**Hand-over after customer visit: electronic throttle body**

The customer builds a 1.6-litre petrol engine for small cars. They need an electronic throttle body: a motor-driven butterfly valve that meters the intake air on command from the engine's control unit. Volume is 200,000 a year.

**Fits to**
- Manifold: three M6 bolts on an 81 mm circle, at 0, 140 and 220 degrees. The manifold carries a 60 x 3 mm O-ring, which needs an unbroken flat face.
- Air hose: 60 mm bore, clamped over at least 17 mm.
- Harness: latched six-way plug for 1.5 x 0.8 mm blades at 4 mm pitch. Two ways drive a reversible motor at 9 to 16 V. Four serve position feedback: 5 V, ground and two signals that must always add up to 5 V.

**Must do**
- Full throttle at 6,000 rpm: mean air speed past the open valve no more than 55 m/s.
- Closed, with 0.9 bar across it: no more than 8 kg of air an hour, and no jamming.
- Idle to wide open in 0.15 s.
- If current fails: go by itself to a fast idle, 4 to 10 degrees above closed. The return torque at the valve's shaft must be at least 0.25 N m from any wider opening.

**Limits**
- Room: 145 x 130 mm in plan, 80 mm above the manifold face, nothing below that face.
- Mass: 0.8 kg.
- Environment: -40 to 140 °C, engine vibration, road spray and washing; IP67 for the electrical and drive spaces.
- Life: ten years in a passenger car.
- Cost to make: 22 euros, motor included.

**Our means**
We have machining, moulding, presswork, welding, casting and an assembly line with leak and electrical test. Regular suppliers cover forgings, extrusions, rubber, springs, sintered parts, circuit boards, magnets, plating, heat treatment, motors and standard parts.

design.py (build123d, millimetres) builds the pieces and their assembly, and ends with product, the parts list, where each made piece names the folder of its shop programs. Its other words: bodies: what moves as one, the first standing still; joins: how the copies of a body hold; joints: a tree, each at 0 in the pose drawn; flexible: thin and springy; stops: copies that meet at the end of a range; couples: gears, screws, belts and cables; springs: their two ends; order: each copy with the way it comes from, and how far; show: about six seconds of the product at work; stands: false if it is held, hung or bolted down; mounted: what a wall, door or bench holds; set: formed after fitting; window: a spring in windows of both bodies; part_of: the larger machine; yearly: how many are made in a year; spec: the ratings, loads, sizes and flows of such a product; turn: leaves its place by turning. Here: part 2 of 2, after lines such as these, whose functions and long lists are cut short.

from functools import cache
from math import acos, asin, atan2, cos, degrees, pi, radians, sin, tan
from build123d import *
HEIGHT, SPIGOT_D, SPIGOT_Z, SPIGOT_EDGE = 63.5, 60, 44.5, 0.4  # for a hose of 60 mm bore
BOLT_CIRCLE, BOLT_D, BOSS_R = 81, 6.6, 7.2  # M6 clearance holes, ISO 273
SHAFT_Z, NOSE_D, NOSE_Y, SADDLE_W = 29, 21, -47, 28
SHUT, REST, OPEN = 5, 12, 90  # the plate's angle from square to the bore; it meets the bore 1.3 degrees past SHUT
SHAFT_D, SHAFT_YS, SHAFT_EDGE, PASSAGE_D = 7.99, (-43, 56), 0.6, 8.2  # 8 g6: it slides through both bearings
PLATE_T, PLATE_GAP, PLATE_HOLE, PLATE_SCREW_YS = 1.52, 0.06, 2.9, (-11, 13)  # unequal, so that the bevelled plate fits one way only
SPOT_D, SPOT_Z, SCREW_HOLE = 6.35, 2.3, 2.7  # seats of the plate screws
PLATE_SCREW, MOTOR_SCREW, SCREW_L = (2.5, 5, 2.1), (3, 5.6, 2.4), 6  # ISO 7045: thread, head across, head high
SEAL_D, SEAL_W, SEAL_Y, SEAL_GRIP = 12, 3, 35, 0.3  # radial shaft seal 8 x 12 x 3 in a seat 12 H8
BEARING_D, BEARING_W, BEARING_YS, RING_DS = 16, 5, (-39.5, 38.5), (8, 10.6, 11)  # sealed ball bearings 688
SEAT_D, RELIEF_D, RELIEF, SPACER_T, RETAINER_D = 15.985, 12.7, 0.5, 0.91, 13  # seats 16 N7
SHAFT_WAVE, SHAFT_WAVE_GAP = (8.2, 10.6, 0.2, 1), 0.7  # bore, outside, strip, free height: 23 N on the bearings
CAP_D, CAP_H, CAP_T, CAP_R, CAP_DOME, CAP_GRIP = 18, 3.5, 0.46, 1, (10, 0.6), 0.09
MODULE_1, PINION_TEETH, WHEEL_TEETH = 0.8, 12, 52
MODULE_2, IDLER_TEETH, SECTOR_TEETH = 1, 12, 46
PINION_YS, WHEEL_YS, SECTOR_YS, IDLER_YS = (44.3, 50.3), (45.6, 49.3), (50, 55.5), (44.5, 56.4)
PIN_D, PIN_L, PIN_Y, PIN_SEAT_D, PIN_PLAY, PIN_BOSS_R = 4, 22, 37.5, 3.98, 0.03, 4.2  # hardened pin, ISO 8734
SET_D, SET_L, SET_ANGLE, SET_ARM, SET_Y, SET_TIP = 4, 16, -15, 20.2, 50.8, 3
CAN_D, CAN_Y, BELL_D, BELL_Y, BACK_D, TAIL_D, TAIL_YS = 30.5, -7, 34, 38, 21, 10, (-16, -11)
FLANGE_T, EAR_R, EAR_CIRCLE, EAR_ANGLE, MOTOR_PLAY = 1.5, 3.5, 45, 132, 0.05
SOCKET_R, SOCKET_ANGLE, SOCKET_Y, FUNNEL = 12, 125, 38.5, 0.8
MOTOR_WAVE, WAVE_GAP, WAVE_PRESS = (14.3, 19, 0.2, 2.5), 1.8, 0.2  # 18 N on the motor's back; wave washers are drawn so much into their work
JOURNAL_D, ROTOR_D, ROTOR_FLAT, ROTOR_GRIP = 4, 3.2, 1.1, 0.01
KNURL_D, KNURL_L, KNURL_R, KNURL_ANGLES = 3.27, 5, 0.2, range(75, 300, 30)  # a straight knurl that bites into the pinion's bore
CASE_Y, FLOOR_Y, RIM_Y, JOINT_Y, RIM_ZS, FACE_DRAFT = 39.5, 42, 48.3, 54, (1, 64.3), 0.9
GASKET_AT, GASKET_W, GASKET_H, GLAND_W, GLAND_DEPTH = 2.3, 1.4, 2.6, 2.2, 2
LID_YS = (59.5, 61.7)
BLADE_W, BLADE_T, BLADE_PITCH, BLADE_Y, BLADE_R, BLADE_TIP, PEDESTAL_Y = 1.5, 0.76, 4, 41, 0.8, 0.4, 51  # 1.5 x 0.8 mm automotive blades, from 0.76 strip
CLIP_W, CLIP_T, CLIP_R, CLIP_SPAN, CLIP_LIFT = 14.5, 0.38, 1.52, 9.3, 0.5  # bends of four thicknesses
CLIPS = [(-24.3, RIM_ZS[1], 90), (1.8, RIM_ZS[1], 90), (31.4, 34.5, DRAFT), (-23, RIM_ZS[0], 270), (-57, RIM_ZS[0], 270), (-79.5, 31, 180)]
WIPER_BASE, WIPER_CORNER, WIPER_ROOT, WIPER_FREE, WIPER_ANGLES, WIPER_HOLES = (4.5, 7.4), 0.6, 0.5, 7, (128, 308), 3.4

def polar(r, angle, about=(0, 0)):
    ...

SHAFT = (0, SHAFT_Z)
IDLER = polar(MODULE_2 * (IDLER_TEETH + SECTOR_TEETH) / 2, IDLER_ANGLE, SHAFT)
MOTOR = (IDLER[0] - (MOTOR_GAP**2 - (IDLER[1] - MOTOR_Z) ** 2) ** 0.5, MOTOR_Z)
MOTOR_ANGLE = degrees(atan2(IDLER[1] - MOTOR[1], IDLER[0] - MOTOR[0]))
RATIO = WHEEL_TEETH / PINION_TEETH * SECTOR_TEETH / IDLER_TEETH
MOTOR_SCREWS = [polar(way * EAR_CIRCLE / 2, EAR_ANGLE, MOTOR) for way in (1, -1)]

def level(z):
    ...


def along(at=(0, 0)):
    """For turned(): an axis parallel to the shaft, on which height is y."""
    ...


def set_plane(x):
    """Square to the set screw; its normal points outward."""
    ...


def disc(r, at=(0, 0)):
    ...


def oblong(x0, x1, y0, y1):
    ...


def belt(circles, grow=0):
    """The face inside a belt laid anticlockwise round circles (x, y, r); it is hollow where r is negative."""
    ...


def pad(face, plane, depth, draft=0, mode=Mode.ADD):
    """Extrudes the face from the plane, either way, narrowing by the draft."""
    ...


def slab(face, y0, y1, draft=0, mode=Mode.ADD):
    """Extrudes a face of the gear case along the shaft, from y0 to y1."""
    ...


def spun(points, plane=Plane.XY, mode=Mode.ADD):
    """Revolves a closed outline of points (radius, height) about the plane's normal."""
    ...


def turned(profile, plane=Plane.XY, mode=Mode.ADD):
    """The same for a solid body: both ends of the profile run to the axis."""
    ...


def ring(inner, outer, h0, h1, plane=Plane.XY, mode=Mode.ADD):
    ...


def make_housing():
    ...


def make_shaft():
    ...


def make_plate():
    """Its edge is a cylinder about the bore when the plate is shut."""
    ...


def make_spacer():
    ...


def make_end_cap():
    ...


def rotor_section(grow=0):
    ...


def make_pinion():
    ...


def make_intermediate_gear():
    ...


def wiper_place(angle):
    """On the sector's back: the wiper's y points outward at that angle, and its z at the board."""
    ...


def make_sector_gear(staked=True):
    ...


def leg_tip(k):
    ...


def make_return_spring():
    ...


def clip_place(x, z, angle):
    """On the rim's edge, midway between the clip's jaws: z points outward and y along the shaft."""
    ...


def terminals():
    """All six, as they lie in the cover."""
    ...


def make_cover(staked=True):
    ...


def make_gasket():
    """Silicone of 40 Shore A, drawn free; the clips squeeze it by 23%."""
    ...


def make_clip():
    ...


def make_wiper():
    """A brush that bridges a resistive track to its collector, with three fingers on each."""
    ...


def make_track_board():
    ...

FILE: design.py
# ---------------------------------------------------------------- bought parts

def make_motor():
    """Its two opposed sockets, funnelled and sprung inside, take the blades of the motor terminals."""
    tail, bell = (TAIL_D - MOTOR_PLAY) / 2, (BELL_D - MOTOR_PLAY) / 2
    with BuildPart() as part:
        turned([(tail - 0.5, TAIL_YS[0]), (tail, TAIL_YS[0] + 0.5), (tail, TAIL_YS[1]), (BACK_D / 2, TAIL_YS[1]),
                (CAN_D / 2, CAN_Y), (CAN_D / 2, BELL_Y), (bell, BELL_Y), (bell, FLOOR_Y + FLANGE_T)], along())
        for way in (1, -1):
            at = polar(way * EAR_CIRCLE / 2, EAR_ANGLE)
            slab(belt([(*at, EAR_R), (0, 0, EAR_R + 3)]) - disc(1.7, at), FLOOR_Y, FLOOR_Y + FLANGE_T)
            for grow, y, draft in ((0, SOCKET_Y - 1, 0), (FUNNEL, FLOOR_Y + FLANGE_T - FUNNEL, 45)):
                w, t = BLADE_W / 2 + grow, BLADE_T / 2 + grow
                slab(oblong(-w, w, -t, t).translate(polar(way * SOCKET_R, SOCKET_ANGLE)), FLOOR_Y + FLANGE_T, y, draft, Mode.SUBTRACT)
        slab(disc(JOURNAL_D / 2 + 0.03), BELL_Y - 8, FLOOR_Y + FLANGE_T, mode=Mode.SUBTRACT)
    return part.part


def make_motor_shaft():
    with BuildPart() as part:
        slab(disc(JOURNAL_D / 2), BELL_Y - 8, PINION_YS[0])
        slab(rotor_section(), *PINION_YS)
        for angle in KNURL_ANGLES:
            slab(disc(KNURL_R, polar(KNURL_D / 2 - KNURL_R, angle)), PINION_YS[0], PINION_YS[0] + KNURL_L)
    return part.part


def make_ring(inner, outer, width):
    with BuildPart() as part:
        ring(inner, outer, 0, width)
    return part.part


def make_retainer():
    r = SHAFT_D / 2
    with BuildPart() as part:
        spun([(RETAINER_D / 2, 0), (RETAINER_D / 2, 0.25), (r + 1, 0.25), (r, 1.05), (r, 0.7), (r + 0.9, 0)])
    return part.part


def make_gear_pin():
    with BuildPart() as part:
        turned([(PIN_D / 2 - 0.4, 0), (PIN_D / 2, 0.4), (PIN_D / 2, PIN_L - 0.4), (PIN_D / 2 - 0.4, PIN_L)])
    return part.part


def make_screw(d, head_d, head_h):
    """A pan head screw with a cross recess."""
    r, head = d / 2, head_d / 2
    with BuildPart() as part:
        turned([(r - 0.3, -SCREW_L), (r, 0.3 - SCREW_L), (r, 0), (head, 0), (head, 0.45 * head_h), (0.85 * head, 0.8 * head_h), (0.57 * head, head_h)])
        for w, h in ((r, 0.3), (0.3, r)):
            pad(oblong(-w, w, -h, h), level(head_h), -0.6 * head_h, mode=Mode.SUBTRACT)
    return part.part


def make_set_screw():
    r = SET_D / 2
    with BuildPart() as part:
        turned([(r - 0.5, -SET_L), (r, 0.5 - SET_L), (r, 0)])
        with BuildSketch():
            RegularPolygon(r / 2, 6, major_radius=False)
        extrude(amount=-2.5, mode=Mode.SUBTRACT)
    return part.part


def make_shaft_seal():
    """Its lip is drawn free."""
    r, lip = SEAL_D / 2, (SHAFT_D - SEAL_GRIP) / 2
    with BuildPart() as part:
        spun([(r, 0), (r, SEAL_W), (lip + 0.6, SEAL_W), (lip, 1), (lip + 0.5, 0.5), (lip + 1, SEAL_W - 0.8), (r - 0.7, SEAL_W - 0.8), (r - 0.7, 0)])
    return part.part

def make_wave_washer(sizes, gap):
    """Three waves, nearly as it is fitted."""
    inner, outer, t, _ = sizes
    rise = (gap + WAVE_PRESS - t) / 2
    wave = lambda d: Edge.make_spline([(*polar(d / 2, a), rise * (1 + cos(radians(3 * a)))) for a in range(0, 360, 15)], periodic=True)
    with BuildPart() as part:
        extrude(Face.make_surface_from_curves(wave(inner), wave(outer)), t, (0, 0, 1))
    return part.part


def on(at, y=0, turn=0):
    """The place of a piece that is built along y."""
    return Pos(at[0], y, at[1]) * Rot(0, turn, 0)


def facing(at, y, way=1):
    """The place of a piece that is built along z, which then points along y or against it."""
    return on(at, y) * Rot(-90 * way, 0, 0)


if __name__ == "__main__":
    plate_screw, motor_screw, wiper, clip = make_screw(*PLATE_SCREW), make_screw(*MOTOR_SCREW), make_wiper(), make_clip()
    inner, outer = make_ring(*RING_DS[:2], BEARING_W), make_ring(RING_DS[2], BEARING_D, BEARING_W)
    shaft, leads = on(SHAFT, turn=REST), terminals()
    assembly = Compound(children=[
        Location() * make_housing(),  # Housing-1
        shaft * make_shaft(),  # Shaft-1
        shaft * make_plate(),  # Throttle plate-1
        *[shaft * Pos(0, y, SPOT_Z) * plate_screw for y in PLATE_SCREW_YS],  # Plate screw
        *[facing(SHAFT, y) * outer for y in BEARING_YS],  # Bearing outer ring
        *[facing(SHAFT, y) * inner for y in BEARING_YS],  # Bearing inner ring
        facing(SHAFT, SEAL_Y) * make_shaft_seal(),  # Shaft seal-1
        facing(SHAFT, BEARING_YS[0], -1) * make_wave_washer(SHAFT_WAVE, SHAFT_WAVE_GAP),  # Preload washer-1
        facing(SHAFT, BEARING_YS[0] - SHAFT_WAVE_GAP, -1) * make_spacer(),  # Spacer-1
        facing(SHAFT, BEARING_YS[0] - SHAFT_WAVE_GAP - SPACER_T, -1) * make_retainer(),  # Retainer-1
        facing(SHAFT, NOSE_Y + CAP_H, -1) * make_end_cap(),  # End cap-1
        on(SHAFT) * make_sector_gear(),  # Sector gear-1
        on(SHAFT) * make_return_spring(),  # Return spring-1
        set_plane(SET_TIP + SET_L).location * make_set_screw(),  # Stop screw-1
        *[on(SHAFT) * wiper_place(angle) * wiper for angle in WIPER_ANGLES],  # Wiper
        facing(IDLER, PIN_Y) * make_gear_pin(),  # Gear pin-1
        on(IDLER) * make_intermediate_gear(),  # Intermediate gear-1
        on(MOTOR) * make_motor(),  # Motor-1
        on(MOTOR, turn=-MOTOR_ANGLE) * make_motor_shaft(),  # Motor shaft-1
        on(MOTOR, PINION_YS[1], -MOTOR_ANGLE) * Rot(90, 0, 0) * make_pinion(),  # Pinion-1
        facing(MOTOR, TAIL_YS[1] - WAVE_GAP) * make_wave_washer(MOTOR_WAVE, WAVE_GAP),  # Wave washer-1
        *[facing(at, FLOOR_Y + FLANGE_T) * motor_screw for at in MOTOR_SCREWS],  # Motor screw
        Location() * make_cover(),  # Cover-1
        leads[0],  # Long motor terminal-1
        leads[1],  # Motor terminal-1
        *leads[2:],  # Sensor terminal
        facing((0, 0), LID_YS[0], -1) * make_track_board(),  # Track board-1
        facing((0, 0), JOINT_Y + GLAND_DEPTH, -1) * make_gasket(),  # Gasket-1
        *[clip_place(*place) * Pos(0, 0, CLIP_LIFT + CLIP_T / 2) * clip for place in CLIPS],  # Clip
    ])


def copies(name, count):
    return [f"{name}-{k + 1}" for k in range(count)]


def axle(name, body, at, **more):
    return {"name": name, "type": "hinge", "on": "frame", "moves": body, "at": [at[0], FLOOR_Y, at[1]], "axis": [0, 1, 0], **more}


def put(names, way, travel):
    return {"put": names, "from": way, "travel": travel}


BACK, FRONT = [0, 1, 0], [0, -1, 0]
TERMINALS, WIPERS = ["Long motor terminal-1", "Motor terminal-1"] + copies("Sensor terminal", 4), copies("Wiper", 2)
MOTOR_NAME = "brushed DC motor 13 V 30 W, 30.5 x 60, with flange, two opposed blade sockets and a flatted, knurled shaft"
WAVE_NAME = "wave spring washer {} x {} x {}, {} high when free"
product = {
    "name": "Electronic throttle body",
    "yearly": 200000,
    "part_of": "petrol engine",
    "stands": False,
    "mounted": ["Housing-1"],
    "pieces": {
        "Housing": {"folder": "housing", "material": "aluminium A380", "finish": "#86817a aluminium"},
        "Shaft": {"folder": "shaft", "material": "stainless steel 303", "finish": "stainless steel"},
        "Throttle plate": {"folder": "plate", "material": "aluminium 5052-H32", "finish": "aluminium"},
        "Spacer": {"folder": "spacer", "material": "stainless steel 304", "finish": "stainless steel"},
        "End cap": {"folder": "end_cap", "material": "stainless steel 304", "finish": "#9a948a stainless steel"},
        "Sector gear": {"folder": "sector_gear", "material": "PA6-GF30", "finish": "black plastic", "set": True},
        "Intermediate gear": {"folder": "intermediate_gear", "material": "PPS-GF40", "finish": "#b8a078 plastic"},
        "Pinion": {"folder": "pinion", "material": "sintered steel", "finish": "steel"},
        "Return spring": {"folder": "return_spring", "material": "spring steel", "finish": "blackened steel", "flexible": True},
        "Wiper": {"folder": "wiper", "material": "phosphor bronze", "finish": "gold", "flexible": True},
        "Track board": {"folder": "track_board", "material": "FR4", "finish": "green plastic"},
        "Cover": {"folder": "cover", "material": "PBT-GF30", "finish": "black plastic", "set": True},
        "Motor terminal": {"folder": "motor_terminal", "material": "brass C260", "finish": "tin"},
        "Long motor terminal": {"folder": "long_motor_terminal", "material": "brass C260", "finish": "tin"},
        "Sensor terminal": {"folder": "sensor_terminal", "material": "brass C260", "finish": "tin"},
        "Gasket": {"folder": "gasket", "material": "silicone", "finish": "#b04a30 rubber"},
        "Clip": {"folder": "clip", "material": "stainless spring steel 301", "finish": "#aaa396 stainless steel", "flexible": True},
        "Motor": {"bought": MOTOR_NAME, "material": "steel", "finish": "zinc steel", "grams": 165},
        "Motor shaft": {"bought": MOTOR_NAME, "material": "steel", "finish": "steel"},
        "Bearing outer ring": {"bought": "BEARING 688"},
        "Bearing inner ring": {"bought": "BEARING 688"},
        "Shaft seal": {"bought": f"radial shaft seal 8 x {SEAL_D} x {SEAL_W}, greased", "material": "rubber FKM", "finish": "#5a3a2a rubber"},
        "Retainer": {"bought": "push-on retaining clip for an 8 mm shaft", "material": "spring steel", "finish": "blackened steel", "flexible": True},
        "Gear pin": {"bought": f"hardened dowel pin ISO 8734 {PIN_D} x {PIN_L}", "material": "bearing steel 100Cr6", "finish": "steel"},
        "Wave washer": {"bought": WAVE_NAME.format(*MOTOR_WAVE), "material": "spring steel", "finish": "blackened steel", "flexible": True},
        "Preload washer": {"bought": WAVE_NAME.format(*SHAFT_WAVE), "material": "spring steel", "finish": "blackened steel", "flexible": True},
        "Stop screw": {"bought": f"ISO4026 M{SET_D}x{SET_L}"},
        "Plate screw": {"bought": f"ISO7045 M{PLATE_SCREW[0]}x{SCREW_L}"},
        "Motor screw": {"bought": f"ISO7045 M{MOTOR_SCREW[0]}x{SCREW_L}"},
    },
    "bodies": {
        "frame": ["Housing-1"],
        "valve": ["Shaft-1", "Throttle plate-1", "Sector gear-1", "Preload washer-1", "Spacer-1", "Retainer-1", *WIPERS,
                  *copies("Plate screw", 2), *copies("Bearing inner ring", 2)],
        "wheel": ["Intermediate gear-1"],
        "rotor": ["Motor shaft-1", "Pinion-1"],
    },
    "joins": [
        *[[name, "Housing-1", "press"] for name in ["Gear pin-1", "End cap-1", "Shaft seal-1", *copies("Bearing outer ring", 2)]],
        *[[name, "Shaft-1", "glue"] for name in copies("Plate screw", 2)],  # thread locker
        *[[name, "Housing-1", "glue"] for name in copies("Motor screw", 2)],  # thread locker
        ["Stop screw-1", "Housing-1", "glue"],  # thread locker, which also seals it
        ["Retainer-1", "Shaft-1", "clamp"],  # the wave washer under it draws the sector's hub against the far bearing
        ["Sector gear-1", "Shaft-1", "overmould"],
        ["Pinion-1", "Motor shaft-1", "press"],
        *[["Sector gear-1", name, "stake"] for name in WIPERS],
        *[["Cover-1", name, "overmould"] for name in TERMINALS],
        *[[name, "Track board-1", "solder"] for name in TERMINALS[2:]],
        ["Cover-1", "Track board-1", "stake"],
        ["Cover-1", "Housing-1", "press"],  # the crush ribs of its dowels
        # each clip snaps over a bead of the cover, and its other jaw presses on the housing's rim
        *[[name, "Cover-1", "snap"] for name in copies("Clip", len(CLIPS))],
    ],
    "joints": [
        axle("motor", "rotor", MOTOR, range=[(SHUT - REST) * RATIO, (OPEN - REST) * RATIO]),
        axle("idler", "wheel", IDLER),
        axle("throttle", "valve", SHAFT, range=[SHUT - REST, OPEN - REST]),
    ],
    "couples": [
        {"follows": "idler", "drive": "motor", "ratio": -PINION_TEETH / WHEEL_TEETH, "between": ["Intermediate gear-1", "Pinion-1"]},
        {"follows": "throttle", "drive": "idler", "ratio": -IDLER_TEETH / SECTOR_TEETH, "between": ["Sector gear-1", "Intermediate gear-1"]},
    ],
    "stops": [{"joint": "throttle", "at": SHUT - REST, "between": ["Sector gear-1", "Stop screw-1"]},
              {"joint": "throttle", "at": OPEN - REST, "between": ["Sector gear-1", "Housing-1"]}],
    "springs": [{"copy": "Return spring-1", "from": ["frame", leg_tip(0)], "to": ["valve", leg_tip(1)], "window": True}],
    "order": [
        {"put": ["Housing-1"]},
        put(["Bearing outer ring-1", "Bearing inner ring-1"], FRONT, 20),
        put(["Shaft seal-1"], BACK, 25),
        put(["Bearing outer ring-2", "Bearing inner ring-2"], BACK, 25),
        put(["Gear pin-1"], BACK, 25),
        put(["Wave washer-1"], BACK, 75),  # it drops into its recess
        {"group": "drive", "steps": [{"put": ["Motor-1", "Motor shaft-1"]}, put(["Pinion-1"], BACK, 12)]},
        put(["@drive"], BACK, 80),
        put(copies("Motor screw", 2), BACK, 25),
        put(["Return spring-1"], BACK, 30),  # a tool winds it up by its preload as it goes in
        put(["Intermediate gear-1"], BACK, 25),
        # the sector is moulded on the shaft, and the cover round the terminals: neither slides on
        {"group": "moulding", "steps": [{"put": ["Shaft-1"]}, put(["Sector gear-1"], BACK, 30)]},
        {"group": "spindle", "steps": [{"put": WIPERS}, put(["@moulding"], FRONT, 10)]},
        put(["@spindle"], BACK, 110),
        put(["Preload washer-1"], FRONT, 15),
        put(["Spacer-1"], FRONT, 15),
        put(["Retainer-1"], FRONT, 15),  # pushed on to a set load
        # the shaft is held wide open while the plate slides into its slot, and both turn back together
        {**put(["Throttle plate-1"], [0, 0, 1], 70), "turn": {"at": [0, 0, SHAFT_Z], "axis": [0, 1, 0], "angle": OPEN - REST}},
        # no stop is there yet: the plate is held right shut in the bore, which centres it, while its screws are tightened; drawn at rest
        put(copies("Plate screw", 2), [sin(radians(REST)), 0, cos(radians(REST))], 50),
        put(["Stop screw-1"], list(set_plane(0).z_dir), 20),  # turned in until it lifts the plate off the bore and the shut air is right
        put(["End cap-1"], FRONT, 10),
        {"group": "lid", "steps": [{"put": TERMINALS}, put(["Cover-1"], BACK, 35), put(["Track board-1"], FRONT, 15), put(["Gasket-1"], FRONT, 10)]},
        put(["@lid"], BACK, 35),  # the dowels enter first, and lead the motor terminals into the motor
        *[put([f"Clip-{k + 1}"], [cos(radians(angle)), 0, sin(radians(angle))], 10) for k, (_, _, angle) in enumerate(CLIPS)],
    ],
    "spec": {
        "volts": 13, "watts": 30, "ip": 67,
        "mates": [["Housing-1", f"PCD {BOLT_CIRCLE}"]],
        "work": [{"drive": "motor", "by": "motor", "out": "throttle", "travel": OPEN - SHUT, "newtons": 1700, "rated": 160}],
        "loads": [{"joint": "throttle", "newton_metres": 2.3}, {"on": "Throttle plate-1", "newtons": 190, "way": [0, 0, -1]}],
        # shut, it still passes about 6 kg of air an hour round the plate
        "flows": [{"of": "air", "bar": 0.9, "in": [0, 0, HEIGHT - 2], "out": [0, 0, 2], "bore": 45,
                   "open": {"motor": (OPEN - REST) * RATIO}, "shut": {"motor": (SHUT - REST) * RATIO}}],
    },
    "show": [
        {"move": {"motor": (SHUT - REST) * RATIO}, "seconds": 0.8},
        {"move": {"motor": 25 * RATIO}, "seconds": 1.4},
        {"move": {"motor": (OPEN - REST) * RATIO}, "seconds": 1.8},
        {"move": {"motor": 0}, "seconds": 2},
    ],
}
